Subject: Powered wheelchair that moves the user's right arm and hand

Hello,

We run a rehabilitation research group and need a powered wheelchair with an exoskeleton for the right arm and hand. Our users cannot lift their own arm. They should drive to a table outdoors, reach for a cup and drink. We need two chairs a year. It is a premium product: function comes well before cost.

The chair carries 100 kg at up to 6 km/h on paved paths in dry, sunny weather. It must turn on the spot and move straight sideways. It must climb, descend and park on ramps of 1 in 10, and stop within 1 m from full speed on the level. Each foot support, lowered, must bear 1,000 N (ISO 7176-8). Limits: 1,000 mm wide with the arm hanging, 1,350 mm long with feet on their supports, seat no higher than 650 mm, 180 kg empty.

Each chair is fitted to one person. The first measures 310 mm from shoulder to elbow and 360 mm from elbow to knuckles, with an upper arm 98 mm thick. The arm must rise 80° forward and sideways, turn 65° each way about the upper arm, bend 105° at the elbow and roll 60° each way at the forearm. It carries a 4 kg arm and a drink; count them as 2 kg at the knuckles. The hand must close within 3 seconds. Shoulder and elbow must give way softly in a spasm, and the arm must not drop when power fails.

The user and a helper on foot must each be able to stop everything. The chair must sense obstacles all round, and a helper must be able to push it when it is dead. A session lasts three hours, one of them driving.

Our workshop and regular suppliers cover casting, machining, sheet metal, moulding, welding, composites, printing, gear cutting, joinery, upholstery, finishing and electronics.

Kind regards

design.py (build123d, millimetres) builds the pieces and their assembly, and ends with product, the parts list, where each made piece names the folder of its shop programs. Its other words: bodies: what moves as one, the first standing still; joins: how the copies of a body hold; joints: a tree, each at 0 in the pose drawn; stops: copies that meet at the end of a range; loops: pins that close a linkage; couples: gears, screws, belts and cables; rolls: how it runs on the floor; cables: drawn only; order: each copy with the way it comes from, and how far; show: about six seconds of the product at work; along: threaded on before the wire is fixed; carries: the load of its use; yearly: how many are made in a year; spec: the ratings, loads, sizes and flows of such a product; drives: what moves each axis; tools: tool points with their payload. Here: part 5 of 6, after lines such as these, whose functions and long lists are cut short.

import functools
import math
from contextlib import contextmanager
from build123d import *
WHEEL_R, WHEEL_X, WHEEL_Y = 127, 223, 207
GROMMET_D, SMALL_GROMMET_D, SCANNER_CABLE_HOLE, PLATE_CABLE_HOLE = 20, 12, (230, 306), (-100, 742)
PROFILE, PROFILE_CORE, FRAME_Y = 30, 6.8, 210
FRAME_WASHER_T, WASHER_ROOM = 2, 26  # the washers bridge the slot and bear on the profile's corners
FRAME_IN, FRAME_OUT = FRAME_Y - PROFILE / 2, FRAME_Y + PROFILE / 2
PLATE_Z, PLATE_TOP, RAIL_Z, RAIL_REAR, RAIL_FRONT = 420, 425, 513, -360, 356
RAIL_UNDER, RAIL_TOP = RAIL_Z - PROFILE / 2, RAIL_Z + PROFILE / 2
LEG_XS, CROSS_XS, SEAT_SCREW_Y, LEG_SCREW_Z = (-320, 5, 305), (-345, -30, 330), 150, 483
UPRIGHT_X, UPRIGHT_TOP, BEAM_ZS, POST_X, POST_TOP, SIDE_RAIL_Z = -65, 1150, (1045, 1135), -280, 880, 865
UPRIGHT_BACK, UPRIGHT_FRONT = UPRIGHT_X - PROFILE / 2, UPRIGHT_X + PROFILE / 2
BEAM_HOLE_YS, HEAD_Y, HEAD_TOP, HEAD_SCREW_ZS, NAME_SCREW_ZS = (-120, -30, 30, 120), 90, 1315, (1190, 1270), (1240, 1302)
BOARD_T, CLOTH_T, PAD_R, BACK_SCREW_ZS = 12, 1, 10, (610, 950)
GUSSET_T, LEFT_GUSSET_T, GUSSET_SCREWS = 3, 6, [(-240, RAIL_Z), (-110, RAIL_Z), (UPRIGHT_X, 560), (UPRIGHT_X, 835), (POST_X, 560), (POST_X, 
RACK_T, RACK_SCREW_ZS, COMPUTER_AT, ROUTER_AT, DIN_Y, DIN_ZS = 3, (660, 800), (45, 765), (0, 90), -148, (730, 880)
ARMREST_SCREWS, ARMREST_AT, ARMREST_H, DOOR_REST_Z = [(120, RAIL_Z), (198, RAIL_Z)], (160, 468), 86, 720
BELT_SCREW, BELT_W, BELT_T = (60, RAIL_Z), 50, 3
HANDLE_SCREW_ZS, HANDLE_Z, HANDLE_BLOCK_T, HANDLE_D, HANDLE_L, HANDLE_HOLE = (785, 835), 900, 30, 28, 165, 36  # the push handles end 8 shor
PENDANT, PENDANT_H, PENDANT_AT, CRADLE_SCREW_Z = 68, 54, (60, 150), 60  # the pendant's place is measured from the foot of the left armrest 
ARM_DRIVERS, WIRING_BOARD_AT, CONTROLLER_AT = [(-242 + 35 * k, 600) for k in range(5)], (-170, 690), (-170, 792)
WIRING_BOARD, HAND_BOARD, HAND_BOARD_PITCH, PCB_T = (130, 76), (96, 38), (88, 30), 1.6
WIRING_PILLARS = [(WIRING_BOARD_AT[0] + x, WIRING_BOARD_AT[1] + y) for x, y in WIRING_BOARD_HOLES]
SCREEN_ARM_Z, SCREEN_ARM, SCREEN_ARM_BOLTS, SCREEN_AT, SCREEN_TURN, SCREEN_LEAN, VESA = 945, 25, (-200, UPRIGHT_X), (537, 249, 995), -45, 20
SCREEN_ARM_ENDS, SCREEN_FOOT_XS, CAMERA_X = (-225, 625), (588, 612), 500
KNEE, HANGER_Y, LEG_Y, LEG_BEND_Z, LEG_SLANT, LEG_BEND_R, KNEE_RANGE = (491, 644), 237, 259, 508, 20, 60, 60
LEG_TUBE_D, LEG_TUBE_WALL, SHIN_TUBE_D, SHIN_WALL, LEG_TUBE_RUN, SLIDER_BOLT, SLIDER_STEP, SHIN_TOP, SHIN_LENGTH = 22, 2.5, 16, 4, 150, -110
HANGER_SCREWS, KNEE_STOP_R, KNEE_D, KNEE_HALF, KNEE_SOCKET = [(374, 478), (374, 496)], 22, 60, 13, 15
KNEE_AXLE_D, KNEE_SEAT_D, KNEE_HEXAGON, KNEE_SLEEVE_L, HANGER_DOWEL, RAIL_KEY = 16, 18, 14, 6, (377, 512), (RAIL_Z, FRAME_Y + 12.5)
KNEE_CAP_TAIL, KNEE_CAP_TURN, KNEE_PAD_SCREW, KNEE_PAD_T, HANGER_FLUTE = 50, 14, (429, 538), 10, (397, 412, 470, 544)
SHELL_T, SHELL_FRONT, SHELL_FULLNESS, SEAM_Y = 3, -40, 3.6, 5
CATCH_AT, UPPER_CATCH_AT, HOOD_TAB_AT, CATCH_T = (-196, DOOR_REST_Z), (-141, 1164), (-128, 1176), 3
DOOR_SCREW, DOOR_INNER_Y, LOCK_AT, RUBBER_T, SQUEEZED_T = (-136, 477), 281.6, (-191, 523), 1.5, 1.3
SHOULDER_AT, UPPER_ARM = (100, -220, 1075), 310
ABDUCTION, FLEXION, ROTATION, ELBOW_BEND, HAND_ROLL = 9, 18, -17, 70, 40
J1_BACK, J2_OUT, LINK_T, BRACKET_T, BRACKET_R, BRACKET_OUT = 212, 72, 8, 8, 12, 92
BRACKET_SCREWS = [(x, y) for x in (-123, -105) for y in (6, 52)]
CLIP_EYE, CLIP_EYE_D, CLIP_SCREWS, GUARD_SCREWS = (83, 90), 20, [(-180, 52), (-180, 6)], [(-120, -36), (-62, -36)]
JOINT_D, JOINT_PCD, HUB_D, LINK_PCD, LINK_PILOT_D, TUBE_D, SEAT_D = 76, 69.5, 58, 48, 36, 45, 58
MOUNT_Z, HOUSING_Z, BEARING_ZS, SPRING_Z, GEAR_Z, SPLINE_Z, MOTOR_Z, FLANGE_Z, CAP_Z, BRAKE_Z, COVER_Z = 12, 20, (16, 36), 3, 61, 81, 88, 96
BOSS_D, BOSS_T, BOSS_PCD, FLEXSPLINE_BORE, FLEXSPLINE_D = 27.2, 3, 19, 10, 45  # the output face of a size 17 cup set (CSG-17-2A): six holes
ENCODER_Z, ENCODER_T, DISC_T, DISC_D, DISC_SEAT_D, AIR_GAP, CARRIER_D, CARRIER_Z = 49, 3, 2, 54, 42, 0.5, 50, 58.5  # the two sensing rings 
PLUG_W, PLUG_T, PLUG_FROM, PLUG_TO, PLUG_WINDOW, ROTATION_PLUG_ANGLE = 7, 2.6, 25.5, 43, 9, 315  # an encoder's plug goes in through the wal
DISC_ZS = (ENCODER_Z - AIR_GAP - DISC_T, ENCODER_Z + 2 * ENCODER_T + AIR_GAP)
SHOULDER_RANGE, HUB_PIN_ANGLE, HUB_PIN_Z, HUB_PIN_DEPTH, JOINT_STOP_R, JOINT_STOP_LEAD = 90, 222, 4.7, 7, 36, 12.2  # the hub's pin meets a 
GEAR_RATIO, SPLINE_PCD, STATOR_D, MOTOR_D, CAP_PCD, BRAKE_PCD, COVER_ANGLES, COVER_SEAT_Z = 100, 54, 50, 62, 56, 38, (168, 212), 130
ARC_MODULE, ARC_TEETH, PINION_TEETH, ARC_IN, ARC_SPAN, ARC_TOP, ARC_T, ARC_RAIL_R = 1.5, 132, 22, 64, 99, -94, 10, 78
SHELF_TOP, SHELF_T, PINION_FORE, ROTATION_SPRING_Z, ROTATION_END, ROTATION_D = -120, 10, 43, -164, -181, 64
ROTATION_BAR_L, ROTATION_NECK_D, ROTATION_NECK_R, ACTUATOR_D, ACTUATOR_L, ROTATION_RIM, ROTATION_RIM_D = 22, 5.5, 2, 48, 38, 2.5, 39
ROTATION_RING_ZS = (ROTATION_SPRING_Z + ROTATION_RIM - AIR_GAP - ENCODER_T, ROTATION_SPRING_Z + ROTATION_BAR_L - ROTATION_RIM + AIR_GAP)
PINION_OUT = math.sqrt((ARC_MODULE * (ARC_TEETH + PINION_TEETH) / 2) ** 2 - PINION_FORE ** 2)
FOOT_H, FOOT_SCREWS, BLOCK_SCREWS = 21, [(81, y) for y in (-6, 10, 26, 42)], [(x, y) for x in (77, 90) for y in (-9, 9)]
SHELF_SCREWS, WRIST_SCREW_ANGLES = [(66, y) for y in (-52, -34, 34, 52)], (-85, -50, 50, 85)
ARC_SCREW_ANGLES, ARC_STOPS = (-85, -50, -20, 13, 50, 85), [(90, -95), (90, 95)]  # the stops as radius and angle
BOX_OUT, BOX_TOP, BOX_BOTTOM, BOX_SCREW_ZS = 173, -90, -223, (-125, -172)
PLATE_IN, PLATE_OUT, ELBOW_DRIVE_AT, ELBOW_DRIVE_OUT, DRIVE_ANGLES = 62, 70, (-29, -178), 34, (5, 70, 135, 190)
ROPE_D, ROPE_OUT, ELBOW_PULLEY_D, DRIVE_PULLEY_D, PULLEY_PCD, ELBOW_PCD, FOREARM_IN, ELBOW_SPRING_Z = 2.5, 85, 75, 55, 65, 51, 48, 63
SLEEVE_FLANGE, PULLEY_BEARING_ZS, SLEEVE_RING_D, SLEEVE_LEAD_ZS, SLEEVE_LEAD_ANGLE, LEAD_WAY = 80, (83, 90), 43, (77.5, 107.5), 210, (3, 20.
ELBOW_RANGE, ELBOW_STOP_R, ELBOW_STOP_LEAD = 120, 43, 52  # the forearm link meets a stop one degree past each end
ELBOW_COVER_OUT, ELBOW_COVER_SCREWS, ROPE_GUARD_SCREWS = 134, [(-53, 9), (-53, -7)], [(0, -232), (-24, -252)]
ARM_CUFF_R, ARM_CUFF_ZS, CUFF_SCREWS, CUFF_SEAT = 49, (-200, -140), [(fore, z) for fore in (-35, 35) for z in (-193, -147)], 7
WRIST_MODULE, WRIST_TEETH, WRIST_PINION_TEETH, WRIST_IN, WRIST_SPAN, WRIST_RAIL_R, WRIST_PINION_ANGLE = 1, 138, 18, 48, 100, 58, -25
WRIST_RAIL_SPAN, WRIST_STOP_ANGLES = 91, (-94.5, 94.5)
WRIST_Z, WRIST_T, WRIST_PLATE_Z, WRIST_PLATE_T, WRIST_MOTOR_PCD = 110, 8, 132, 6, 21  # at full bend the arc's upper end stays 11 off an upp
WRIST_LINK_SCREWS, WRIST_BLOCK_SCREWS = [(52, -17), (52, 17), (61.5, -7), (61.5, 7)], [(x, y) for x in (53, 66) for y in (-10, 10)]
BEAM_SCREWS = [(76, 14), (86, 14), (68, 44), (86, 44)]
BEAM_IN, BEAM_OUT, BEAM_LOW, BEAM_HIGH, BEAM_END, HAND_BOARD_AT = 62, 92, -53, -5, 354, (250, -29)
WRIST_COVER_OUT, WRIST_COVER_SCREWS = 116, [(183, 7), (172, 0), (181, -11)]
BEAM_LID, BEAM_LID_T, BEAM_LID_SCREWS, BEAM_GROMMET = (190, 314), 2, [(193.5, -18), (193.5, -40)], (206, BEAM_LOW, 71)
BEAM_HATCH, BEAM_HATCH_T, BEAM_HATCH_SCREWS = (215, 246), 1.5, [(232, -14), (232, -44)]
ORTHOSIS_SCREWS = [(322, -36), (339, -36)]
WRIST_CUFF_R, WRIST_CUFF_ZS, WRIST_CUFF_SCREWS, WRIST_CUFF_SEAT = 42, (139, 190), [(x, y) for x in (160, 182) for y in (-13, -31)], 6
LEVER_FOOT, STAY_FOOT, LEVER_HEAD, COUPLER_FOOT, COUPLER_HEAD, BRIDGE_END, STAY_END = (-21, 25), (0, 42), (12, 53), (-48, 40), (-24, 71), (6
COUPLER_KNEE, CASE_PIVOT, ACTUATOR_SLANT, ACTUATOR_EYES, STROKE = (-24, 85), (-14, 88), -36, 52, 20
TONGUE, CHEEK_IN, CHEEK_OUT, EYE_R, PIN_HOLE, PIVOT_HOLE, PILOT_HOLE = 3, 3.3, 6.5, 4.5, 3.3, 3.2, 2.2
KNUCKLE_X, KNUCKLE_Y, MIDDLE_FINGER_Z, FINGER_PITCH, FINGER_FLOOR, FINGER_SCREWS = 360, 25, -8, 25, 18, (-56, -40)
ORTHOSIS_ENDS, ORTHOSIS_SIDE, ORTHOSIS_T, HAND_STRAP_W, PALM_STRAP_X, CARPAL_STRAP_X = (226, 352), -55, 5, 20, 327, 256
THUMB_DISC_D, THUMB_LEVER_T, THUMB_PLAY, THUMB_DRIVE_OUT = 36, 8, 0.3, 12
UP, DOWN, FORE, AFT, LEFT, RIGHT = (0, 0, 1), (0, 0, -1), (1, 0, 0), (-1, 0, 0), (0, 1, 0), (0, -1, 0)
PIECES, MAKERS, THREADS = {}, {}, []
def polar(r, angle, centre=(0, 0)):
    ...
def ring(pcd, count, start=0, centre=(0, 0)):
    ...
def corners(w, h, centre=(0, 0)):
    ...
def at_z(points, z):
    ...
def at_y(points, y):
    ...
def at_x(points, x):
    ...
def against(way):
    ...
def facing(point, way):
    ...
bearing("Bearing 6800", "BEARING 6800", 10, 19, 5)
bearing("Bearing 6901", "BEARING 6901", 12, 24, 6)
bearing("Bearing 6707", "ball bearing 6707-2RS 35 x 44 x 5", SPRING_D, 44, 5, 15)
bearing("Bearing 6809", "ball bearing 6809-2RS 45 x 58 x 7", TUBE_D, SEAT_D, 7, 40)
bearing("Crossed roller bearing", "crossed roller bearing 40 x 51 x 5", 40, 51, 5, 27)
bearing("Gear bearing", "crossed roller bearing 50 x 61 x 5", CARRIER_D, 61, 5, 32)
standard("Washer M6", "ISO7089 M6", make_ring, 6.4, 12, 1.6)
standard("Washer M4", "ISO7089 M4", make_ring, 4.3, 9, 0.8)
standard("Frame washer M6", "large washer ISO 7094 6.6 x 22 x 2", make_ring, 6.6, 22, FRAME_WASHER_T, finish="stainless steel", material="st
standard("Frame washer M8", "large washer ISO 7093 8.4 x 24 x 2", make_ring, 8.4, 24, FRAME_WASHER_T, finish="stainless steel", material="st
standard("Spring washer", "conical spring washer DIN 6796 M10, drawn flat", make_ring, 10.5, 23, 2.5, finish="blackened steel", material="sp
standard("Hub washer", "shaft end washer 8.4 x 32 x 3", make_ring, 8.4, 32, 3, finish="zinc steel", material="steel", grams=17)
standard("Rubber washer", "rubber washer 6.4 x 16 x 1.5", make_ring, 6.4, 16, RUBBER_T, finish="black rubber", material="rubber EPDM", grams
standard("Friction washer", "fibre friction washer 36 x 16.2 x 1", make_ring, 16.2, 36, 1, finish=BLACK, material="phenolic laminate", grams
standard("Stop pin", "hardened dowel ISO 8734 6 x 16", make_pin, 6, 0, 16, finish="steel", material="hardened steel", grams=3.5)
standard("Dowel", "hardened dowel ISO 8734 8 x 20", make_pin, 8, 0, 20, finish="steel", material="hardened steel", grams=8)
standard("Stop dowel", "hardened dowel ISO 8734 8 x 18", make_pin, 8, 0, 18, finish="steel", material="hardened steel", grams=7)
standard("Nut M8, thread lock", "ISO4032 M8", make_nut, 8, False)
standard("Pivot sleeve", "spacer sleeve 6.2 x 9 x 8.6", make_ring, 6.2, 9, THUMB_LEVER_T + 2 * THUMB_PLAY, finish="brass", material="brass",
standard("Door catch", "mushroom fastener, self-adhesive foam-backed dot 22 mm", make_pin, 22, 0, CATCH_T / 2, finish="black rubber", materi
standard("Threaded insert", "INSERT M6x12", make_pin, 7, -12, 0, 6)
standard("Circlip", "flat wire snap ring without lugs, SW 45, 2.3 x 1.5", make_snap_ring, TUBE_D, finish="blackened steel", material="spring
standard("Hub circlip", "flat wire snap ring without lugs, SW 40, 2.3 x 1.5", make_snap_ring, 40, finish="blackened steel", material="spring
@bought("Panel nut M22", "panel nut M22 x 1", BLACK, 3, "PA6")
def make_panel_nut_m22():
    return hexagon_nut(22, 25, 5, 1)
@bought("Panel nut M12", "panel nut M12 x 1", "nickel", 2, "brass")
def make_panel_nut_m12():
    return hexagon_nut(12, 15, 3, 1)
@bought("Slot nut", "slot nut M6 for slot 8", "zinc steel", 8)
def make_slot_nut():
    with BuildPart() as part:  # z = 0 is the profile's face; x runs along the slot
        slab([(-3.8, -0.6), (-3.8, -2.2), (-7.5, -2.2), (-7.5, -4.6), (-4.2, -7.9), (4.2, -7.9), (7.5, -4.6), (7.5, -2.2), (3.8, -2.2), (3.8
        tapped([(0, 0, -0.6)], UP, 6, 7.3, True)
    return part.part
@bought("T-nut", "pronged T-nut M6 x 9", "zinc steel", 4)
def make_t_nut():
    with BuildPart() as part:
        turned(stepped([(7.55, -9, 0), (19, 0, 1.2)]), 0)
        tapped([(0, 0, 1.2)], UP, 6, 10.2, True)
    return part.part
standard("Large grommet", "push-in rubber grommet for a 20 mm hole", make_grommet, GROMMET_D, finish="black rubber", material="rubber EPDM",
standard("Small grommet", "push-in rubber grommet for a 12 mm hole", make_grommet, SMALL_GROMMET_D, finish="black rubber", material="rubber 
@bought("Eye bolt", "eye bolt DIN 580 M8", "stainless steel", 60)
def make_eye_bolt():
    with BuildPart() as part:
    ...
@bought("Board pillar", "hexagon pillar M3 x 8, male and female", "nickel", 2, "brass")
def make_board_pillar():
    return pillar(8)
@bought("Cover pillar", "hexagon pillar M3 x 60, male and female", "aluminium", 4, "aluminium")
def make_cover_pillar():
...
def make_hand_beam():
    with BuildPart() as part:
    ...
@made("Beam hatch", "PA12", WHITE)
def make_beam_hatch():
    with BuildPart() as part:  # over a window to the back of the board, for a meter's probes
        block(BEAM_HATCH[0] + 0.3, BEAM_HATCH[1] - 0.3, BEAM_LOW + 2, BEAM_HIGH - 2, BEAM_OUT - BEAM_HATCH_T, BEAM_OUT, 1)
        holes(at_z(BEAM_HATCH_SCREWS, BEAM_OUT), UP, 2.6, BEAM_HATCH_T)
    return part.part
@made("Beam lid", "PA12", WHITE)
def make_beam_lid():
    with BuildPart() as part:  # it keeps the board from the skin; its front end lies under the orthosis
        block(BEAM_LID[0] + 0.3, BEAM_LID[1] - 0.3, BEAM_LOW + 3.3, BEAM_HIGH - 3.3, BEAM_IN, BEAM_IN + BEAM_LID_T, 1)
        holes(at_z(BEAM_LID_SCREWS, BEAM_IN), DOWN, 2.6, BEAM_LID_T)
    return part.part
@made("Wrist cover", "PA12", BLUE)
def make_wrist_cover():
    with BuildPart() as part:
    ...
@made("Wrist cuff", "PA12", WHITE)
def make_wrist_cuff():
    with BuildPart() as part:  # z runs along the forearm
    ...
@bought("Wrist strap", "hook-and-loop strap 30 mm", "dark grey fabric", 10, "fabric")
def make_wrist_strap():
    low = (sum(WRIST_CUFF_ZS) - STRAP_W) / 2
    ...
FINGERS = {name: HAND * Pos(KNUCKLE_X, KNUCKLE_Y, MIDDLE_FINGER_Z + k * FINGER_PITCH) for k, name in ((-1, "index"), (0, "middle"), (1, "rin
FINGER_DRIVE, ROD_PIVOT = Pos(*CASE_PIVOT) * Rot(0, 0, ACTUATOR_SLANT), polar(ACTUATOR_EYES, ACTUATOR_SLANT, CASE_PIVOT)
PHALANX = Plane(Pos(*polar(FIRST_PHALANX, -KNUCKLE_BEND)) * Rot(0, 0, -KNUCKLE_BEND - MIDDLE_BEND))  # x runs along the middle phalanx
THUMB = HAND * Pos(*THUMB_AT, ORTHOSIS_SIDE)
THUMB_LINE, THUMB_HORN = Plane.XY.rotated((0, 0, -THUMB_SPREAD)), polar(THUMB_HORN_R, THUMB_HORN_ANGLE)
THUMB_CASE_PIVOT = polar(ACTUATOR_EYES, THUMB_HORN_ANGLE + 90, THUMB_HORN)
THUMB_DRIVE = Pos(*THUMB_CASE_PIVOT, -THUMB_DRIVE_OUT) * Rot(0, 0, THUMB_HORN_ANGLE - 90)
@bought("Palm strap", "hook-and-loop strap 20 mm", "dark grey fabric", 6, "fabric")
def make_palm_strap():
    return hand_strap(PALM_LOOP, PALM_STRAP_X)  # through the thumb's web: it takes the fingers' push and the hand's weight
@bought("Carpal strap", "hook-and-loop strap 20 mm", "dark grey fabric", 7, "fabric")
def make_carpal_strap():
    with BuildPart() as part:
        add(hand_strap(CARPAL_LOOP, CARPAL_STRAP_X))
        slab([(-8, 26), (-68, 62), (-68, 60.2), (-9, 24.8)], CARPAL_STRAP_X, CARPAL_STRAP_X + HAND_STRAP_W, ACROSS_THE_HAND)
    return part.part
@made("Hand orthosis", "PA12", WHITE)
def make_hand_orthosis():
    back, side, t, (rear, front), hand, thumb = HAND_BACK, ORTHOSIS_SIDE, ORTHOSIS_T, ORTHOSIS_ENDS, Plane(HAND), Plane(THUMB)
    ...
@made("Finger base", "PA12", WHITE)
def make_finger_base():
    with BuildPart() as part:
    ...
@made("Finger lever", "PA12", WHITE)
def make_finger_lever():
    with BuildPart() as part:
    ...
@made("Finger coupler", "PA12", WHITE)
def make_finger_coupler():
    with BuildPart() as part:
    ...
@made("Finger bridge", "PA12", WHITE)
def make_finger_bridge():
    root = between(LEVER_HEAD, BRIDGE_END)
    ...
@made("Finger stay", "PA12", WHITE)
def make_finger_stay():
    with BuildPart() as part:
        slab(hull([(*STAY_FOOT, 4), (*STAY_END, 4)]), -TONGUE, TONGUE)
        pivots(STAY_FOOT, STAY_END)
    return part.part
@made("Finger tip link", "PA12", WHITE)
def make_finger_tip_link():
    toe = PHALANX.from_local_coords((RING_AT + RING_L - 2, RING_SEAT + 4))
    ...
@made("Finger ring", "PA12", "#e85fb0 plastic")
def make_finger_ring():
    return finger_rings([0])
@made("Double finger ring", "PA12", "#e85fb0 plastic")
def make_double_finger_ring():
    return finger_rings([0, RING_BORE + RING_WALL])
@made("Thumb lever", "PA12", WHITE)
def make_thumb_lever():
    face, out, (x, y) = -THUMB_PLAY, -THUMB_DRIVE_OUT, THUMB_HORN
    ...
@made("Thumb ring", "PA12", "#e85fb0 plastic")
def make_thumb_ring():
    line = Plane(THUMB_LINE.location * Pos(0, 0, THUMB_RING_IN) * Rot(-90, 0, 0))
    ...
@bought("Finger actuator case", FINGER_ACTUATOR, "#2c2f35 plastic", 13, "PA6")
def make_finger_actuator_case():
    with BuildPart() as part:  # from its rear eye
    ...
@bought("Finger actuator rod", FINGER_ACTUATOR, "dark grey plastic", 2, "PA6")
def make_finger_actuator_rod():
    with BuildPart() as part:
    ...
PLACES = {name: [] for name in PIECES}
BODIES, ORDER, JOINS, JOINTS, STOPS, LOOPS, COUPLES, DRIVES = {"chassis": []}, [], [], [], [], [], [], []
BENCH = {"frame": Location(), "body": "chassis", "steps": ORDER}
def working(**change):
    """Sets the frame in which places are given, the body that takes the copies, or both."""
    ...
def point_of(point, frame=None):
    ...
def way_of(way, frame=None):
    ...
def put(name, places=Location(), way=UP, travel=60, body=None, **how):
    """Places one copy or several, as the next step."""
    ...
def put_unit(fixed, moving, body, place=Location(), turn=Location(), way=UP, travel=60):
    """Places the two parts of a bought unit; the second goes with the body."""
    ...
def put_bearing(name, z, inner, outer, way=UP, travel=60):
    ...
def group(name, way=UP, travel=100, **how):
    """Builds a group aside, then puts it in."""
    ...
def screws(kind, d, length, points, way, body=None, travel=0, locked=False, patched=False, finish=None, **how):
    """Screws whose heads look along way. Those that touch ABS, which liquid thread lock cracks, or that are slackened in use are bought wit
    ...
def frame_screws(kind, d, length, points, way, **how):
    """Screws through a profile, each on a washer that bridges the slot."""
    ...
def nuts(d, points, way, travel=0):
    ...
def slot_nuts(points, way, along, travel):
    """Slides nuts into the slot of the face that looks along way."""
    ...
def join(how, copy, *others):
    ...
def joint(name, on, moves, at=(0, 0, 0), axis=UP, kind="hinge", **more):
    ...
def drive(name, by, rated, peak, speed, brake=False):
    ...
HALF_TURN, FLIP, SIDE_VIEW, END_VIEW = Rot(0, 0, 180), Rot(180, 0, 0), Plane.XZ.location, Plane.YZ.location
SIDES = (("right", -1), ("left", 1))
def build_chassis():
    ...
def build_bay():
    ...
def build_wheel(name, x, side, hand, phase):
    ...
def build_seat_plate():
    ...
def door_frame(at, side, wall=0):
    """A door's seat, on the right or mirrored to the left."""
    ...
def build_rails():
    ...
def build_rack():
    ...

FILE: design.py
def build_back():
    put("Side rail", [Pos(0, side * FRAME_Y, SIDE_RAIL_Z) * END_VIEW for _, side in SIDES])
    for x, way in ((UPRIGHT_FRONT, FORE), (POST_X - PROFILE / 2, AFT)):
        frame_screws("button", 8, 50, [(x, side * FRAME_Y, SIDE_RAIL_Z) for _, side in SIDES], way)
    put("Handle block", [Pos(0, side * FRAME_Y, 0) for _, side in SIDES], AFT, 40)
    frame_screws("button", 8, 50, [(POST_X + PROFILE / 2, side * FRAME_Y, z) for _, side in SIDES for z in HANDLE_SCREW_ZS], FORE)
    put("Shoulder beam", Pos(UPRIGHT_X, 0, BEAM_ZS[0]) * SIDE_VIEW, FORE, 40)
    with group("head rest", FORE, 60):
        put("Shoulder beam", Pos(UPRIGHT_X, 0, BEAM_ZS[1]) * SIDE_VIEW)
        put("Head post", [Pos(UPRIGHT_X, y, 0) for y in (-HEAD_Y, HEAD_Y)], UP, 20)
        frame_screws("button", 8, 50, [(UPRIGHT_X, y, BEAM_ZS[1] - PROFILE / 2) for y in (-HEAD_Y, HEAD_Y)], DOWN)
        slot_nuts(at_x(NAME_SCREWS, UPRIGHT_BACK), AFT, UP, 90)
        put("Head rest plate", Pos(UPRIGHT_BACK - RACK_T, 0, 0) * END_VIEW, AFT, 20)
        screws("button", 6, 10, at_x(NAME_SCREWS, UPRIGHT_BACK - RACK_T), AFT, locked=True)
        build_pad("Head", BACK_FRAME, [(z, y) for z in HEAD_SCREW_ZS for y in (-HEAD_Y, HEAD_Y)], RACK_T)
    for _, side in SIDES:
        frame_screws("button", 8, 50, [(UPRIGHT_X, side * FRAME_OUT, z) for z in BEAM_ZS], (0, side, 0))
    build_pad("Seat", Pos(0, 0, RAIL_TOP), SEAT_SCREWS)
    build_pad("Back", BACK_FRAME, [(z, y) for z in BACK_SCREW_ZS for y in (-FRAME_Y, FRAME_Y)])
    put("Lap belt", travel=90)
    for _, side in SIDES:
        screws("button", 6, 10, at_y([BELT_SCREW], side * (FRAME_OUT + BELT_T)), (0, side, 0), locked=True)

    with working(frame=Pos(0, -FRAME_OUT, 0) * SIDE_VIEW):
        with group("controller plate", UP, 50):
            join("press", put("Controller plate"), put("Large grommet", Pos(*PLATE_CABLE_HOLE, GUSSET_T), UP, 10))
            put("Arm driver", [Pos(*at, 0) * FLIP * Rot(0, 0, 90) for at in ARM_DRIVERS], DOWN, 20)
            put("Arm controller", Pos(*CONTROLLER_AT, 0) * FLIP, DOWN, 20)
            screws("button", 3, 5, at_z([*[p for at in ARM_DRIVERS for p in upright_lugs(at, 66)], *lugs(CONTROLLER_AT, 132)], -2), DOWN, locked=True)
            put("Board pillar", [Pos(*p, 0) * FLIP for p in WIRING_PILLARS], DOWN, 10)
            put("Wiring board", Pos(*WIRING_BOARD_AT, -8) * Rot(0, 180, 0), DOWN, 20)
            screws("button", 3, 6, at_z(WIRING_PILLARS, -8 - PCB_T), DOWN)
        screws("button", 6, 10, at_z(GUSSET_SCREWS, GUSSET_T), UP, locked=True)
    put("Left gusset", Pos(0, FRAME_OUT + LEFT_GUSSET_T, 0) * SIDE_VIEW, LEFT, 30)
    screws("button", 6, 14, at_y(GUSSET_SCREWS, FRAME_OUT + LEFT_GUSSET_T), LEFT, locked=True)
    with group("screen arm", LEFT, 30):
        tube = put("Screen arm", Pos(0, SCREEN_ARM_Y, SCREEN_ARM_Z) * END_VIEW, LEFT, 20)
        for x, way in zip(SCREEN_ARM_ENDS, (AFT, FORE)):
            join("press", put("Tube plug", facing((x, SCREEN_ARM_Y, SCREEN_ARM_Z), way), way, 10), tube)
        put("Screen bracket", SCREEN_BASE, UP, 20)
        nuts(5, [(x, SCREEN_ARM_Y, SCREEN_ARM_TOP + 3) for x in SCREEN_FOOT_XS], UP, 3)
        screws("button", 5, 12, [(x, SCREEN_ARM_Y, SCREEN_ARM_TOP - 2.5) for x in SCREEN_FOOT_XS], DOWN, travel=40)
        with working(frame=SCREEN):
            put("Screen", travel=20)
            screws("button", 4, 10, at_z(VESA_SCREWS, -SCREEN_SIZE[2] - 3), DOWN)
        put("Face camera", Pos(CAMERA_X, SCREEN_ARM_Y, SCREEN_ARM_TOP) * Rot(0, 0, SCREEN_TURN), RIGHT, 60)
        screws("button", 5, 12, [(CAMERA_X, SCREEN_ARM_Y, SCREEN_ARM_TOP - 2.5)], DOWN, travel=40)
    screws("button", 6, 16, [(x, FRAME_OUT + LEFT_GUSSET_T + 2.5, SCREEN_ARM_Z) for x in SCREEN_ARM_BOLTS], LEFT, travel=45, locked=True)
    nuts(6, [(SCREEN_ARM_BOLTS[0], FRAME_OUT, SCREEN_ARM_Z)], RIGHT)
    for name, side in SIDES:
        with group(f"{name} armrest socket", (0, side, 0), 20):
            plate = put("Armrest plate", Pos(0, side * (FRAME_OUT + 2.5) + 2.5, 0) * SIDE_VIEW)
            join("weld", put("Armrest socket", Pos(ARMREST_AT[0], side * (FRAME_OUT + 20), ARMREST_AT[1]), (0, side, 0), 20), plate)
        screws("button", 6, 12, at_y(ARMREST_SCREWS, side * (FRAME_OUT + 5)), (0, side, 0), locked=True)
    with working(frame=Pos(ARMREST_AT[0], FRAME_OUT + 20, ARMREST_AT[1])):
        cradle = put("Pendant cradle", travel=70)
        screws("tapping", 4.2, 19, [(15, 0, CRADLE_SCREW_Z)], FORE)
        with working(frame=BENCH["frame"] * Pos(PENDANT_AT[0], 0, PENDANT_AT[1])), group("pendant", UP, 30):
            join("rests", put("Stop pendant"), cradle)
            put("Stop button", Pos(0, 0, PENDANT_H), UP, 40)


BACK_FRAME = Plane((UPRIGHT_FRONT, 0, 0), x_dir=UP, z_dir=FORE).location


def build_pad(name, frame, points, plate=0):
    """A pad and its screws, which bear on washers or on a plate of that thickness."""
    with working(frame=frame):
        with group(f"{name.lower()} pad", UP, 20):
            board = put(f"{name} board")
            join("press", board, *put("T-nut", [Pos(*p, BOARD_T - 1.5) for p in points], UP, 15))
            foam = join("glue", put(f"{name} foam"), board)
            join("glue", put(f"{name} cover"), board, foam)
        for point in at_z(points, -PROFILE - plate):
            aside = {"path": [[0, 0, -43], [62, 0, 0], [0, 2 * point[1], 0]]} if point[0] == CROSS_XS[1] else {}
            if plate:
                screws("button", 6, 45, [point], DOWN, locked=True)
            else:
                frame_screws("button", 6, 40, [point], DOWN, **aside)


def build_leg_support(name, side):
    out, leg, foot = (0, 0, -side), f"{name} leg support", f"{name} foot plate"
    level = lambda z: -side * z
    with working(frame=SIDE_VIEW):
        with group(f"{name} hanger block", FORE, 40):
            foot_block = put(f"{name.title()} hanger block")
            join("press", foot_block, put("Dowel", facing((RAIL_FRONT + 10, RAIL_KEY[0], level(RAIL_KEY[1])), AFT), AFT, 15))
            join("press", foot_block, put("Dowel", facing((*HANGER_DOWEL, level(HANGER_Y - 10)), out), out, 15))
        screws("button", 8, 45, [(RAIL_FRONT + 30, RAIL_Z, level(FRAME_Y))], FORE, locked=True)
        hanger = put(f"{name.title()} hanger", way=out, travel=20)
        screws("cap", 8, 30, at_z(HANGER_SCREWS, level(HANGER_Y + 15)), out)
        washer = put("Friction washer", Pos(*KNEE, level(HANGER_Y + 8.5) - 0.5), out, 30)
    with working(frame=SIDE_VIEW * Pos(*KNEE, level(LEG_Y)), body=leg):
        with group(leg, path=[[0, side * 6, 0], [250, 0, 0]]):
            block = put("Knee block")
            pin = join("press", put("Stop pin", Pos(0, KNEE_STOP_R, -level(KNEE_HALF - 3) - 8), against(out), 20), block)
            join("weld", put("Leg tube", way=RIGHT, travel=30), block)
            with working(frame=BENCH["frame"] * SLANT):
                put(f"{name.title()} calf rest", way=RIGHT, travel=160)
                put("Shin tube", Plane.XZ.rotated((0, 0, 180)).location, RIGHT, 100)
                screws("button", 5, 40, [(0, SLIDER_BOLT, level(16))], out)
                nuts(5, [(0, SLIDER_BOLT, -level(16))], against(out))
                with working(frame=BENCH["frame"] * Pos(0, -SHIN_LENGTH) * Rot(0, 90 + 90 * side, 0)):
                    knuckle = put("Foot knuckle", way=RIGHT, travel=40)
                    screws("button", 5, 35, [(14, 28, 0)], FORE)
                    nuts(5, [(-14, 28, 0)], AFT)
                    plate = put("Foot plate", way=DOWN, travel=40, body=foot)
                    screws("button", 8, 70, [(28, 0, 0)], FORE, foot)
                    with working(body=foot):
                        nuts(8, [(-28, 0, 0)], AFT)
                    joint(foot, leg, foot, axis=AFT, range=[0, 90], holds_by=[plate, knuckle])
                    STOPS.extend({"joint": foot, "at": at, "between": [plate, knuckle]} for at in (0, 90))
        join("press", put("Knee axle", facing((0, 0, 0), out), against(out), 50, "chassis"), hanger)
        with working(frame=SIDE_VIEW, body="chassis"):
            put(f"{name.title()} knee pad", way=against(out), travel=20)
            screws("tapping", 4.2, 32, at_z([KNEE_PAD_SCREW], level(HANGER_Y + 24)), out)
        put("Knee cap", Rot(0, 0, KNEE_CAP_TURN) * (FLIP if side > 0 else Location()) * Pos(0, 0, KNEE_HALF), out, 20, "chassis")
        put("Knee sleeve", facing((0, 0, 0), out), out, 20, "chassis")
        put("Spring washer", facing((0, 0, level(KNEE_HALF + KNEE_SLEEVE_L)), out), out, 20, "chassis")
        screws("button", 10, 25, [(0, 0, level(KNEE_HALF + KNEE_SLEEVE_L + 2.5))], out, "chassis", patched=True)  # slackened to raise the leg; tight, it holds 70 N m
        joint(f"{name} knee", "chassis", leg, range=[0, KNEE_RANGE], holds_by=[washer, block])
        STOPS.extend({"joint": f"{name} knee", "at": at, "between": [pin, hanger]} for at in (0, KNEE_RANGE))


def build_shell():
    with group("hood", AFT, 150):
        hood = put("Shell hood")
        for name in ("Hood bracket", "Right hood tab", "Left hood tab"):
            join("glue", put(name, way=against(HOOD_DRAW.z_dir)), hood)
    frame_screws("tapping", 5.5, 45, [(UPRIGHT_FRONT, y, BEAM_ZS[1]) for y in BEAM_HOLE_YS[2:]], FORE)
    for name, side in SIDES:
        out, seats = (0, side, 0), [door_frame(at, side, SHELL_T) for at in (CATCH_AT, UPPER_CATCH_AT)]
        for seat, holder in zip(seats, ("door rest", "hood tab")):  # the dots part when the door is pulled off
            with working(frame=seat):
                join("glue", put("Door catch", Pos(0, 0, -CATCH_T), UP, 10), f"{name.title()} {holder}-1")
        with group(f"{name} door", (-0.7071, 0.7071 * side, 0), 400):
            door = put(f"{name.title()} shell door")
            join("glue", put(f"{name.title()} door trim", way=(-1, side, 0), travel=400), door)
            for seat in seats:
                with working(frame=seat):
                    join("glue", put("Door catch", Pos(0, 0, -CATCH_T / 2), DOWN, 10), door)
        put("Rubber washer", facing(at_y([DOOR_SCREW], side * (DOOR_INNER_Y + SHELL_T))[0], out), out, 10)
        screws("button", 6, 16, at_y([DOOR_SCREW], side * (DOOR_INNER_Y + SHELL_T + SQUEEZED_T)), out)
        with working(frame=door_frame(LOCK_AT, side)):
            put("Door lock", travel=20)
        put("Push handle", facing((POST_X - PROFILE / 2 - HANDLE_BLOCK_T, side * FRAME_Y, HANDLE_Z), AFT), AFT, 180)


# ---------------------------------------------------------------- arm
J1 = Plane((J1_X, *SHOULDER_AT[1:]), x_dir=RIGHT, z_dir=AFT).location
SHOULDER = Pos(*SHOULDER_AT) * Rot(-ABDUCTION, 0, 0) * SIDE_VIEW
UPPER = SHOULDER * Rot(0, 0, FLEXION)
CARRIAGE = UPPER * Rot(0, ROTATION, 0)
ELBOW = CARRIAGE * Pos(*ELBOW_AT)
FOREARM = ELBOW * Rot(0, 0, ELBOW_BEND - 90)
UP_THE_ARM, ALONG_THE_FOREARM = Plane.ZX.location, Plane((0, 0, 0), x_dir=UP, z_dir=FORE).location


def build_motor(name, flexspline):
    """Frameless motor, strain wave gear and brake on a joint's housing."""
    fixed, rotor = BENCH["body"], f"{name} rotor"
    with group(f"{name} motor", UP, 30):
        housing = put("Motor housing")
        put("Circular spline", way=DOWN, travel=15)
        screws("cap", 3, 12, at_z(ring(SPLINE_PCD, 6, 30), SPLINE_Z), DOWN)
        put_bearing("Bearing 6800", 89, rotor, fixed, UP, 35)
        stator = join("glue", put("Motor stator", Pos(0, 0, FLANGE_Z), UP, 25), housing)
        with working(body=rotor), group(rotor, UP, 45):
            shaft = put("Rotor shaft")
            magnets = join("glue", put("Motor rotor", Pos(0, 0, 98), UP, 40), shaft)
        put_bearing("Bearing 6800", CAP_Z, rotor, fixed, UP, 20)
        put("Motor cap", travel=25)
        screws("cap", 3, 12, at_z(ring(CAP_PCD, 4, 20), BRAKE_Z), UP)
        join("glue", put_unit("Brake body", "Brake hub", rotor, travel=15)[1], shaft)
        screws("cap", 3, 16, at_z(ring(BRAKE_PCD, 3, 65), 133), UP)
        generator = join("glue", put("Wave generator", way=DOWN, travel=15, body=rotor), shaft)
    screws("cap", 3, 16, at_z(JOINT_SCREWS, FLANGE_Z), UP)
    put("Joint socket", travel=45)
    screws("button", 3, 8, at_z(SOCKET_SCREWS, FLANGE_Z + 2), UP, locked=True)
    joint(rotor, fixed, rotor)
    COUPLES.append({"follows": rotor, "drive": name, "ratio": -GEAR_RATIO, "between": [generator, flexspline], "unit": True})
    return [stator, magnets]


def put_encoder(z, angle, seat, way, travel):
    """A sensing ring, glued into its seat; its plug, pushed in through the window, clocks it while the glue sets."""
    place = Pos(0, 0, z) * Rot(0, 0, angle)
    join("glue", put("Encoder ring", place, way, travel), seat)
    put("Encoder plug", place, (*polar(1, angle), 0), 20)


def put_flexspline(screw_length):
    flexspline = put("Flexspline", travel=40)
    screws("cap", 5, screw_length, at_z(BOSS_SCREWS, GEAR_Z + BOSS_T), UP)
    return flexspline

def build_elastic_joint(name, plate, link, angle):
    """A shoulder joint on its plate: the gear drives the output hub through a torsion bar, with an encoder for each end of the bar, both near the gear."""
    fixed, output = BENCH["body"], {"frame": BENCH["frame"] * Rot(0, 0, angle), "body": link}
    join("press", put(plate), *put("Stop dowel", [Pos(*p, HOUSING_Z - 18) for p in JOINT_STOPS], DOWN, 12))
    put_bearing("Bearing 6809", BEARING_ZS[0], link, fixed, UP, 15)
    with working(**output):
        with group(f"{name} hub", DOWN, 70):
            hub = put("Output hub")
            put("Shoulder torsion bar", Pos(0, 0, SPRING_Z))
            screws("cap", 5, 12, at_z(SPRING_SCREWS, -3), DOWN)
        put("Inner spacer", Pos(0, 0, BEARING_ZS[0] + 7))
    put("Outer spacer", Pos(0, 0, BEARING_ZS[0] + 7))
    put_bearing("Bearing 6809", BEARING_ZS[1], link, fixed)
    put("Circlip", Pos(0, 0, CLIP_Z), body=link)
    join("glue", put("Encoder disc 42", Pos(0, 0, DISC_ZS[0]), body=link), hub)
    housing = put("Joint housing")
    screws("cap", 4, 16, at_z(JOINT_SCREWS, MOUNT_Z), DOWN)
    for z in (ENCODER_Z, ENCODER_Z + ENCODER_T):
        put_encoder(z, 270, housing, UP, 60)
    with working(**output):
        outward = (*polar(1, HUB_PIN_ANGLE), 0)
        join("press", put("Stop pin", facing((*polar(HUB_D / 2 - HUB_PIN_DEPTH, HUB_PIN_ANGLE), HUB_PIN_Z), outward), outward, 10), hub)
        with group(f"{name} gear carrier", UP, 40):
            carrier = put("Gear carrier")
            join("glue", put("Encoder disc 42", Pos(0, 0, DISC_ZS[1]), DOWN, 10), carrier)
            inner, outer = put_bearing("Gear bearing", CARRIER_Z, link, fixed, UP, 10)
        join("press", inner, carrier)
        join("glue", outer, housing)
        flexspline = put_flexspline(12)
    drive(name, build_motor(name, flexspline), 30, 60, 60, True)


def put_joint_cover(name):
    put(name, travel=130)
    screws("cap", 3, 40, at_z(COVER_SCREWS, COVER_SEAT_Z), UP)


def build_rotation_drive():
    """The pinion that runs round the arc, driven through a torsion bar by a flat actuator."""
    pinion_turn = Rot(0, 0, math.degrees(math.atan2(PINION_FORE, PINION_OUT)) * (1 + ARC_TEETH / PINION_TEETH) + ROTATION * ARC_TEETH / PINION_TEETH + 180 + 180 / PINION_TEETH)
    output = {"frame": BENCH["frame"] * pinion_turn, "body": "rotation pinion"}
    with group("rotation drive", DOWN, 40):
        housing = put("Rotation housing")
        for z in (-119, -113):
            join("press", put_bearing("Bearing 6901", z, "rotation pinion", "carriage", UP, 15)[1], housing)
        put_encoder(ROTATION_RING_ZS[1], ROTATION_PLUG_ANGLE, housing, DOWN, 75)
        put("Encoder spacer", Pos(0, 0, ROTATION_RING_ZS[0] + ENCODER_T), DOWN, 45)
        with working(**output), group("rotation shaft", DOWN, 120):
            bar = put("Rotation torsion bar", Pos(0, 0, ROTATION_SPRING_Z))
            put("Pinion shaft", travel=10)
            screws("cap", 5, 10, at_z(SPRING_SCREWS, ROTATION_SPRING_Z + ROTATION_BAR_L + 4), UP)
            for z in (ROTATION_RING_ZS[1] - AIR_GAP - DISC_T, ROTATION_SPRING_Z + ROTATION_RIM):
                join("glue", put("Encoder disc 35", Pos(0, 0, z), DOWN, 25), bar)
            put("Spring adapter", way=DOWN, travel=10)
            screws("cap", 5, 10, at_z(SPRING_SCREWS, ROTATION_SPRING_Z - 4), DOWN)
        put_encoder(ROTATION_RING_ZS[0], ROTATION_PLUG_ANGLE, housing, DOWN, 20)
        actuator = put_unit("Rotation actuator case", "Rotation actuator shaft", "rotation pinion", turn=pinion_turn, way=DOWN, travel=25)
        for a in ACTUATOR_ANGLES:
            screws("button", 3, 8, [(*polar(ROTATION_D / 2, a), ACTUATOR_SCREW_Z)], (*polar(1, a), 0), locked=True)
    screws("cap", 4, 16, at_z(HOUSING_SCREWS, SHELF_TOP), UP)
    with working(**output):
        pinion = put("Rotation pinion", travel=15)
        put("Washer M6", Pos(0, 0, -99), UP, 10)
        screws("button", 6, 12, [(0, 0, -97.4)], UP, locked=True)
    joint("rotation pinion", "carriage", "rotation pinion")
    drive("shoulder rotation", actuator, 15, 30, 40, True)
    return pinion


def build_elbow():
    forearm = {"frame": FOREARM, "body": "forearm"}
    with working(frame=ELBOW):
        put_encoder(HUB_DISC_Z + DISC_T + AIR_GAP, 270, "Elbow plate-1", DOWN, 10)
        with working(**forearm), group("elbow hub", DOWN, 70):
            hub = put("Elbow hub")
            join("glue", put("Encoder disc 45", Pos(0, 0, HUB_DISC_Z), UP, 20), hub)
            put("Elbow torsion bar", Pos(0, 0, ELBOW_SPRING_Z), UP, 20)
            screws("cap", 5, 16, at_z(SPRING_SCREWS, FOREARM_IN + LINK_T - 3), DOWN)
        put_bearing("Crossed roller bearing", PLATE_OUT, "forearm", "carriage", UP, 55)
        put("Hub circlip", Pos(0, 0, 75), UP, 50, "forearm")
        with group("elbow sleeve", UP, 55):
            sleeve = put("Elbow sleeve", Rot(0, 0, SLEEVE_LEAD_ANGLE))
            with group("elbow pulley", UP, 40):
                with working(**forearm):
                    pulley = put("Elbow pulley")
                for z in PULLEY_BEARING_ZS:
                    join("press", put_bearing("Bearing 6809", z, "carriage", "forearm", UP, 40)[1], pulley)
            put("Circlip", Pos(0, 0, PULLEY_CLIP_Z), UP, 30)
            join("glue", put("Encoder ring 43", Pos(0, 0, SLEEVE_TOP - ENCODER_T), UP, 20), sleeve)
        screws("cap", 4, 16, at_z(JOINT_SCREWS, PLATE_IN), DOWN)
        joint("elbow", "carriage", "forearm", range=[-ELBOW_BEND, ELBOW_RANGE - ELBOW_BEND])  # with the wrist cover rolled on top, the controller ends the bend at 105 degrees
    with working(**forearm):
        with group("pulley cap", UP, 10):
            join("glue", put("Pulley cap"), put("Encoder disc 35", Pos(0, 0, CAP_FOOT - DISC_T), DOWN, 10))
        screws("cap", 5, 10, at_z(SPRING_SCREWS, PULLEY_TOP + 5), UP)
        screws("cap", 3, 12, at_z(ring(PULLEY_PCD, 6), PULLEY_TOP + 5), UP)
    with working(frame=CARRIAGE * Pos(*ELBOW_DRIVE_AT, ELBOW_DRIVE_OUT)):
        with group("drive pulley", UP, 20):
            foot = put("Drive foot")
            inner, outer = put_bearing("Bearing 6901", DRIVE_BEARING_ZS[0], "elbow drive", "carriage", UP, 10)
            join("press", outer, foot)
            driver = join("press", put("Drive pulley", travel=20, body="elbow drive"), inner)
            join("press", put_bearing("Bearing 6707", DRIVE_BEARING_ZS[1], "elbow drive", "carriage", UP, 12)[0], driver)
        with working(frame=CARRIAGE):
            rope = put("Elbow rope", Pos(0, 0, ROPE_OUT), in_place="wound")
            put("Rope tensioner", Pos(*ECCENTRIC_AT, PLATE_OUT), UP, 20)
            screws("cap", 6, 16, at_z([ECCENTRIC_SCREW], PLATE_OUT + LINK_T), UP)
        put("Elbow drive housing")
        put("Washer M4", [facing(p, DOWN) for p in at_z(DRIVE_SCREWS, DRIVE_FOOT - LINK_T)], DOWN, 10)
        screws("cap", 4, 25, at_z(DRIVE_SCREWS, DRIVE_FOOT - LINK_T - 0.8), DOWN)
        with working(frame=CARRIAGE):
            put("Rope guard", travel=100)
            screws("button", 3, 30, at_z(ROPE_GUARD_SCREWS, ROPE_OUT + 6), UP)
        with working(body="elbow drive"):
            flexspline = put_flexspline(10)
        joint("elbow drive", "carriage", "elbow drive")
        COUPLES.append({"follows": "elbow drive", "drive": "elbow", "between": [driver, pulley], "belt": rope})
        drive("elbow", build_motor("elbow drive", flexspline), 15, 30, 90, True)
    with working(frame=ELBOW):
        put("Cover pillar", [Pos(*p, PLATE_OUT) for p in ELBOW_COVER_SCREWS], UP, 10)
        put("Elbow cover", travel=70)
        screws("button", 3, 10, at_z(ELBOW_COVER_SCREWS, ELBOW_COVER_OUT), UP)


def build_upper_arm():
    with working(frame=CARRIAGE * UP_THE_ARM, body="carriage"):
        put("Carriage shelf")
        plate = put("Elbow plate", UP_THE_ARM.inverse(), DOWN, 20)
        join("press", plate, *put("Dowel", [UP_THE_ARM.inverse() * Pos(*p, PLATE_OUT - 20) for p in ELBOW_STOPS], AFT, 10))
        screws("cap", 5, 20, at_z(SHELF_SCREWS, SHELF_TOP), UP)
        put_unit("Rotation guide block", "Rotation guide rail", "upper arm", Pos(0, 0, ARC_UNDER) * FLIP, Rot(0, 0, ROTATION), UP, 20)
        screws("cap", 4, 14, at_z(BLOCK_SCREWS, SHELF_UNDER), DOWN)
        with working(frame=BENCH["frame"] * Pos(*PINION_AT)):
            pinion = build_rotation_drive()
        put("Pinion guard", travel=35)
        screws("button", 3, 20, at_z(PINION_GUARD_SCREWS, ARC_UNDER - 4), UP, travel=40)
        build_elbow()
        cuff = put("Upper arm cuff", way=AFT, travel=30)
        screws("button", 4, 14, at_x(CUFF_SCREWS, PLATE_IN - CUFF_SEAT), AFT, travel=32, patched=True)
        join("tie", put("Upper arm strap", HALF_TURN, in_place="tied"), cuff)  # this strap and the others close by hook and loop
    with working(frame=UPPER * UP_THE_ARM, body="upper arm"):
        arc = put("Rotation arc", travel=20)
        screws("sunk", 4, 16, [(*polar(ARC_RAIL_R, a), ARC_TOP) for a in ARC_SCREW_ANGLES], UP)
        join("press", arc, *put("Stop pin", [Pos(*polar(*stop), ARC_TOP - 16) for stop in ARC_STOPS], UP, 20))
        put("Upper arm link", UP_THE_ARM.inverse(), UP, 20)
        screws("cap", 5, 30, at_z(FOOT_SCREWS, ARC_TOP + FOOT_H), UP)
        joint("shoulder rotation", "upper arm", "carriage", range=[-75 - ROTATION, 75 - ROTATION])
        COUPLES.append({"follows": "rotation pinion", "drive": "shoulder rotation", "ratio": ARC_TEETH / PINION_TEETH, "between": [pinion, arc], "planet": True})
    with working(frame=CARRIAGE * UP_THE_ARM, body="carriage"):
        put("Upper arm box", way=FORE, travel=80)
        for z, seat in zip(BOX_SCREW_ZS, (142, PINION_OUT + ROTATION_D / 2)):
            screws("button", 3, 30, [(seat + 27, PINION_FORE, z)], FORE)


def put_pivots(body, points, middle=0, way=UP):
    """Pivot screws through a fork, with their lock nuts."""
    with working(body=body):
        screws("button", 3, 18, at_z(points, middle + way[2] * CHEEK_OUT), way, finish="blackened steel")
        nuts(3, at_z(points, middle - way[2] * CHEEK_OUT), against(way), 5.5)


def put_finger_actuator(name, on, place, way, pushes):
    """An actuator that hangs by its rear eye on one body; its rod, drawn in to close the hand, is pinned to another."""
    case, piston = f"{name} actuator", f"{name} rod"
    with working(frame=BENCH["frame"] * place, body=case):
        drive(name, put_unit("Finger actuator case", "Finger actuator rod", piston, way=way, travel=25), 30, 45, 10)
        joint(case, on, case)
        joint(name, case, piston, axis=AFT, kind="slide", range=[-STROKE / 2, STROKE / 2])
        close_loop(piston, pushes, (ACTUATOR_EYES, 0))


def close_loop(first, second, at):
    LOOPS.append({"between": [first, second], "at": point_of(at), "axis": way_of(UP)})


def build_finger(name, rings):
    lever, coupler, bridge, stay, tip = (f"{name} {part}" for part in ("lever", "coupler", "bridge", "stay", "tip"))
    with group(f"{name} finger", LEFT, 20):
        put("Finger base")
        put("Finger lever", way=(1, 1, 0), travel=20, body=lever)
        put("Finger coupler", way=LEFT, travel=20, body=coupler)
        put("Finger stay", way=FORE, travel=20, body=stay)
        put("Finger bridge", way=FORE, travel=30, body=bridge)
        with working(body=tip), group(tip, FORE, 30):
            link = put("Finger tip link")
            join("glue", put(rings, way=-PHALANX.y_dir, travel=10), link)
        put_finger_actuator(name, coupler, FINGER_DRIVE, LEFT, bridge)
        put_pivots(lever, [LEVER_FOOT, STAY_FOOT, LEVER_HEAD])
        put_pivots(coupler, [COUPLER_FOOT, COUPLER_HEAD, CASE_PIVOT])
        put_pivots(bridge, [ROD_PIVOT])
        put_pivots(tip, [BRIDGE_END, STAY_END])
    screws("tapping", 2.9, 13, [(x, FINGER_FLOOR - ORTHOSIS_T / 2, 0) for x in FINGER_SCREWS], RIGHT)
    for body, on, at in ((coupler, "hand", COUPLER_FOOT), (lever, "hand", LEVER_FOOT), (bridge, coupler, COUPLER_HEAD), (stay, lever, STAY_FOOT), (tip, bridge, BRIDGE_END)):
        joint(body, on, body, at)
    close_loop(lever, bridge, LEVER_HEAD)
    close_loop(stay, tip, STAY_END)


def build_thumb():
    lever, outside = "thumb lever", -THUMB_LEVER_T - 2 * THUMB_PLAY
    put("Pivot sleeve", Pos(0, 0, outside), DOWN, 10)
    with working(body=lever), group(lever, DOWN, 50):
        link = put("Thumb lever")
        join("glue", put("Thumb ring", travel=10), link)
    put("Frame washer M6", facing((0, 0, outside), DOWN), DOWN, 15)
    screws("button", 6, 22, [(0, 0, 4.5)], UP)
    nuts(6, [(0, 0, outside - FRAME_WASHER_T)], DOWN)
    joint(lever, "hand", lever)
    put_finger_actuator("thumb", "hand", THUMB_DRIVE, LEFT, lever)
    put_pivots("hand", [THUMB_CASE_PIVOT], -THUMB_DRIVE_OUT, DOWN)
    put_pivots(lever, [THUMB_HORN], -THUMB_DRIVE_OUT, DOWN)


def build_forearm():
    wrist = FOREARM * ALONG_THE_FOREARM
    pinion_turn = Rot(0, 0, WRIST_PINION_ANGLE * (1 + WRIST_TEETH / WRIST_PINION_TEETH) + 180 + 180 / WRIST_PINION_TEETH)
    with working(frame=wrist, body="forearm"):
        put("Forearm link", ALONG_THE_FOREARM.inverse())
        arc = put("Wrist arc", travel=10)
        screws("sunk", 4, 16, at_z(WRIST_LINK_SCREWS, WRIST_FRONT), UP)
        put_unit("Wrist guide rail", "Wrist guide block", "hand", Pos(0, 0, WRIST_FRONT), travel=10)
        screws("cap", 3, 14, [(*polar(WRIST_RAIL_R, a), WRIST_Z) for a in WRIST_SCREW_ANGLES], DOWN)
        join("press", arc, *put("Stop pin", [Pos(*polar(WRIST_RAIL_R, a), WRIST_Z) for a in WRIST_STOP_ANGLES], UP, 12))
        joint("forearm rotation", "forearm", "hand", range=[-70, 70])
    with working(frame=wrist, body="hand"):
        with group("wrist carriage", UP, 30):
            put("Wrist carriage")
            with working(frame=wrist * Pos(*WRIST_PINION_AT)):
                motor = put_unit("Wrist motor case", "Wrist motor shaft", "wrist pinion", Pos(0, 0, WRIST_PLATE_FRONT), pinion_turn, UP, 30)
                screws("button", 3, 10, at_z(ring(WRIST_MOTOR_PCD, 3, 60), WRIST_PLATE_Z), DOWN, locked=True)
                joint("wrist pinion", "hand", "wrist pinion")
                with working(frame=BENCH["frame"] * pinion_turn, body="wrist pinion"):
                    pinion = put("Wrist pinion", Pos(0, 0, WRIST_Z), DOWN, 20)
                    screws("set", 3, 4, [(6.5, 0, WRIST_Z + 12)], FORE)
        screws("sunk", 3, 10, at_z(WRIST_BLOCK_SCREWS, WRIST_PLATE_FRONT), UP)
        with working(frame=FOREARM), group("hand beam", FORE, 20):
            join("press", put("Hand beam"), put("Small grommet", facing(BEAM_GROMMET, RIGHT), RIGHT, 10))
            put("Hand driver board", Pos(*HAND_BOARD_AT, BEAM_OUT - 7) * FLIP, DOWN, 30)
            screws("tapping", 2.2, 6.5, at_z(corners(*HAND_BOARD_PITCH, HAND_BOARD_AT), BEAM_OUT - 7 - PCB_T), DOWN)
            put("Beam hatch", travel=10)
            screws("tapping", 2.2, 6.5, at_z(BEAM_HATCH_SCREWS, BEAM_OUT), UP)
            put("Beam lid", way=DOWN, travel=10)
            screws("tapping", 2.2, 6.5, at_z(BEAM_LID_SCREWS, BEAM_IN), DOWN)
        screws("tapping", 4.2, 19, at_z(BEAM_SCREWS, WRIST_PLATE_Z), DOWN)
        cuff = put("Wrist cuff", way=AFT, travel=30)
        screws("tapping", 4.2, 19, [(BEAM_IN - WRIST_CUFF_SEAT, -up, x) for x, up in WRIST_CUFF_SCREWS], AFT, travel=34)
        join("tie", put("Wrist strap", HALF_TURN, in_place="tied"), cuff)
    COUPLES.append({"follows": "wrist pinion", "drive": "forearm rotation", "ratio": WRIST_TEETH / WRIST_PINION_TEETH, "between": [pinion, arc], "planet": True})
    drive("forearm rotation", motor, 2, 4, 60)
    with working(frame=FOREARM, body="hand"):
        with group("hand", DOWN, 30):
            orthosis = put("Hand orthosis")
            with working(frame=FOREARM * THUMB):
                build_thumb()
            for name, finger in FINGERS.items():
                with working(frame=FOREARM * finger):
                    build_finger(name, "Double finger ring" if name == "ring" else "Finger ring")
            for strap in ("Palm strap", "Carpal strap"):
                join("tie", put(strap, in_place="tied"), orthosis)
        screws("tapping", 4.2, 38, at_z(ORTHOSIS_SCREWS, BEAM_OUT - 4), UP)
        put("Wrist cover", travel=70)
        screws("tapping", 2.9, 13, at_z(WRIST_COVER_SCREWS, WRIST_COVER_OUT), UP)


def build_arm():
    put("Mount spacer", [facing((UPRIGHT_BACK, y, z), AFT) for y in BEAM_HOLE_YS[:2] for z in BEAM_ZS], AFT, 20)
    frame_screws("button", 6, 45, [(UPRIGHT_FRONT, y, z) for y in BEAM_HOLE_YS[:2] for z in BEAM_ZS], FORE)
    with working(frame=J1):
        with group("abduction joint", UP, 30):
            build_elastic_joint("shoulder abduction", "Shoulder mount", "shoulder", ABDUCTION)
            put_joint_cover("Abduction cover")
            with working(frame=SHOULDER, body="shoulder"):
                put("Shoulder bracket", way=FORE, travel=15)
                screws("cap", 4, 14, [(BRACKET_T - J1_BACK, up, out) for out, up in LINK_SCREWS], FORE)
                put("Cable clip", way=DOWN, travel=30)
                screws("tapping", 4.8, 19, at_z(CLIP_SCREWS, BRACKET_OUT + BRACKET_T), UP)
        screws("button", 6, 20, at_z(J1_SPACERS, HOUSING_Z), UP, locked=True)
        joint("shoulder abduction", "chassis", "shoulder", range=[-ABDUCTION, SHOULDER_RANGE - ABDUCTION])
    with working(frame=SHOULDER * Pos(0, 0, J2_OUT), body="shoulder"):
        with group("flexion joint", FORE, 80):
            build_elastic_joint("shoulder flexion", "Flexion plate", "upper arm", FLEXION)
            put_joint_cover("Flexion cover")
            put("Cable guard", Pos(0, 0, HOUSING_Z), UP, 20)
            screws("button", 3, 10, at_z(GUARD_SCREWS, HOUSING_Z + 4), UP)
        put("Washer M6", [Pos(*p, HOUSING_Z + BRACKET_T) for p in BRACKET_SCREWS], UP, 10)
        screws("button", 6, 18, at_z(BRACKET_SCREWS, HOUSING_Z + BRACKET_T + 1.6), UP, locked=True)
        joint("shoulder flexion", "shoulder", "upper arm", range=[-FLEXION, SHOULDER_RANGE - FLEXION])
    with working(frame=UPPER, body="upper arm"):
        with group("upper arm", DOWN, 20):
            build_upper_arm()
        screws("cap", 4, 14, at_z(LINK_SCREWS, J2_OUT - LINK_T), DOWN)
    with working(frame=FOREARM, body="forearm"):
        with group("forearm", DOWN, 10):
            build_forearm()
        screws("button", 4, 12, at_z(ring(ELBOW_PCD, 6), FOREARM_IN), DOWN, locked=True)


build_chassis()
for wheel in (("rear right wheel", -WHEEL_X, -1, 1, 5), ("front right wheel", WHEEL_X, -1, -1, 48), ("rear left wheel", -WHEEL_X, 1, -1, 15), ("front left wheel", WHEEL_X, 1, 1, 0)):
    build_wheel(*wheel)
build_bay()
build_seat_plate()
build_rails()
build_rack()
build_back()
build_arm()
for leg_support in SIDES:
    build_leg_support(*leg_support)
build_shell()

def copies(name):
    """The placed copies of a piece; a bought one lists its threads."""
    THREADS.clear()
    piece = MAKERS[name]()
    if THREADS and "bought" in PIECES[name]:
        PIECES[name]["threads"] = list(THREADS)
    return [place * piece for place in PLACES[name]]


# ================================================================ cables
CABLES = []
WORLD, BLACK_LEAD, GREY_LEAD, RED_LEAD, PALE_LEAD = Location(), "black rubber", "grey rubber", "red rubber", "#c9cbc4 rubber"
WIRING = Pos(0, -FRAME_OUT, 0) * SIDE_VIEW * Pos(*WIRING_BOARD_AT, -8) * Rot(0, 180, 0)
HAND_BOARD_FRAME = FOREARM * Pos(*HAND_BOARD_AT, BEAM_OUT - 7) * FLIP
J2, ELBOW_DRIVE, ROTATION_DRIVE = SHOULDER * Pos(0, 0, J2_OUT), CARRIAGE * Pos(*ELBOW_DRIVE_AT, ELBOW_DRIVE_OUT), CARRIAGE * UP_THE_ARM * Pos(*PINION_AT)


def cable(d, finish, *stretches):
    """A cable through stretches (body, frame, point, ...); at each point it heads between its neighbours."""
    stations = [(body, Vector(point_of(p, frame))) for body, frame, *points in stretches for p in points]
    legs = [(b[1] - a[1]).normalized() for a, b in zip(stations, stations[1:])]
    headings = [(a + b).normalized() for a, b in zip(legs[:1] + legs, legs + legs[-1:])]
    CABLES.append({"d": d, "finish": finish, "through": [[body, list(p), [round(v, 3) for v in way]] for (body, p), way in zip(stations, headings)]})


def fixed(*points):
    return "chassis", WORLD, *points
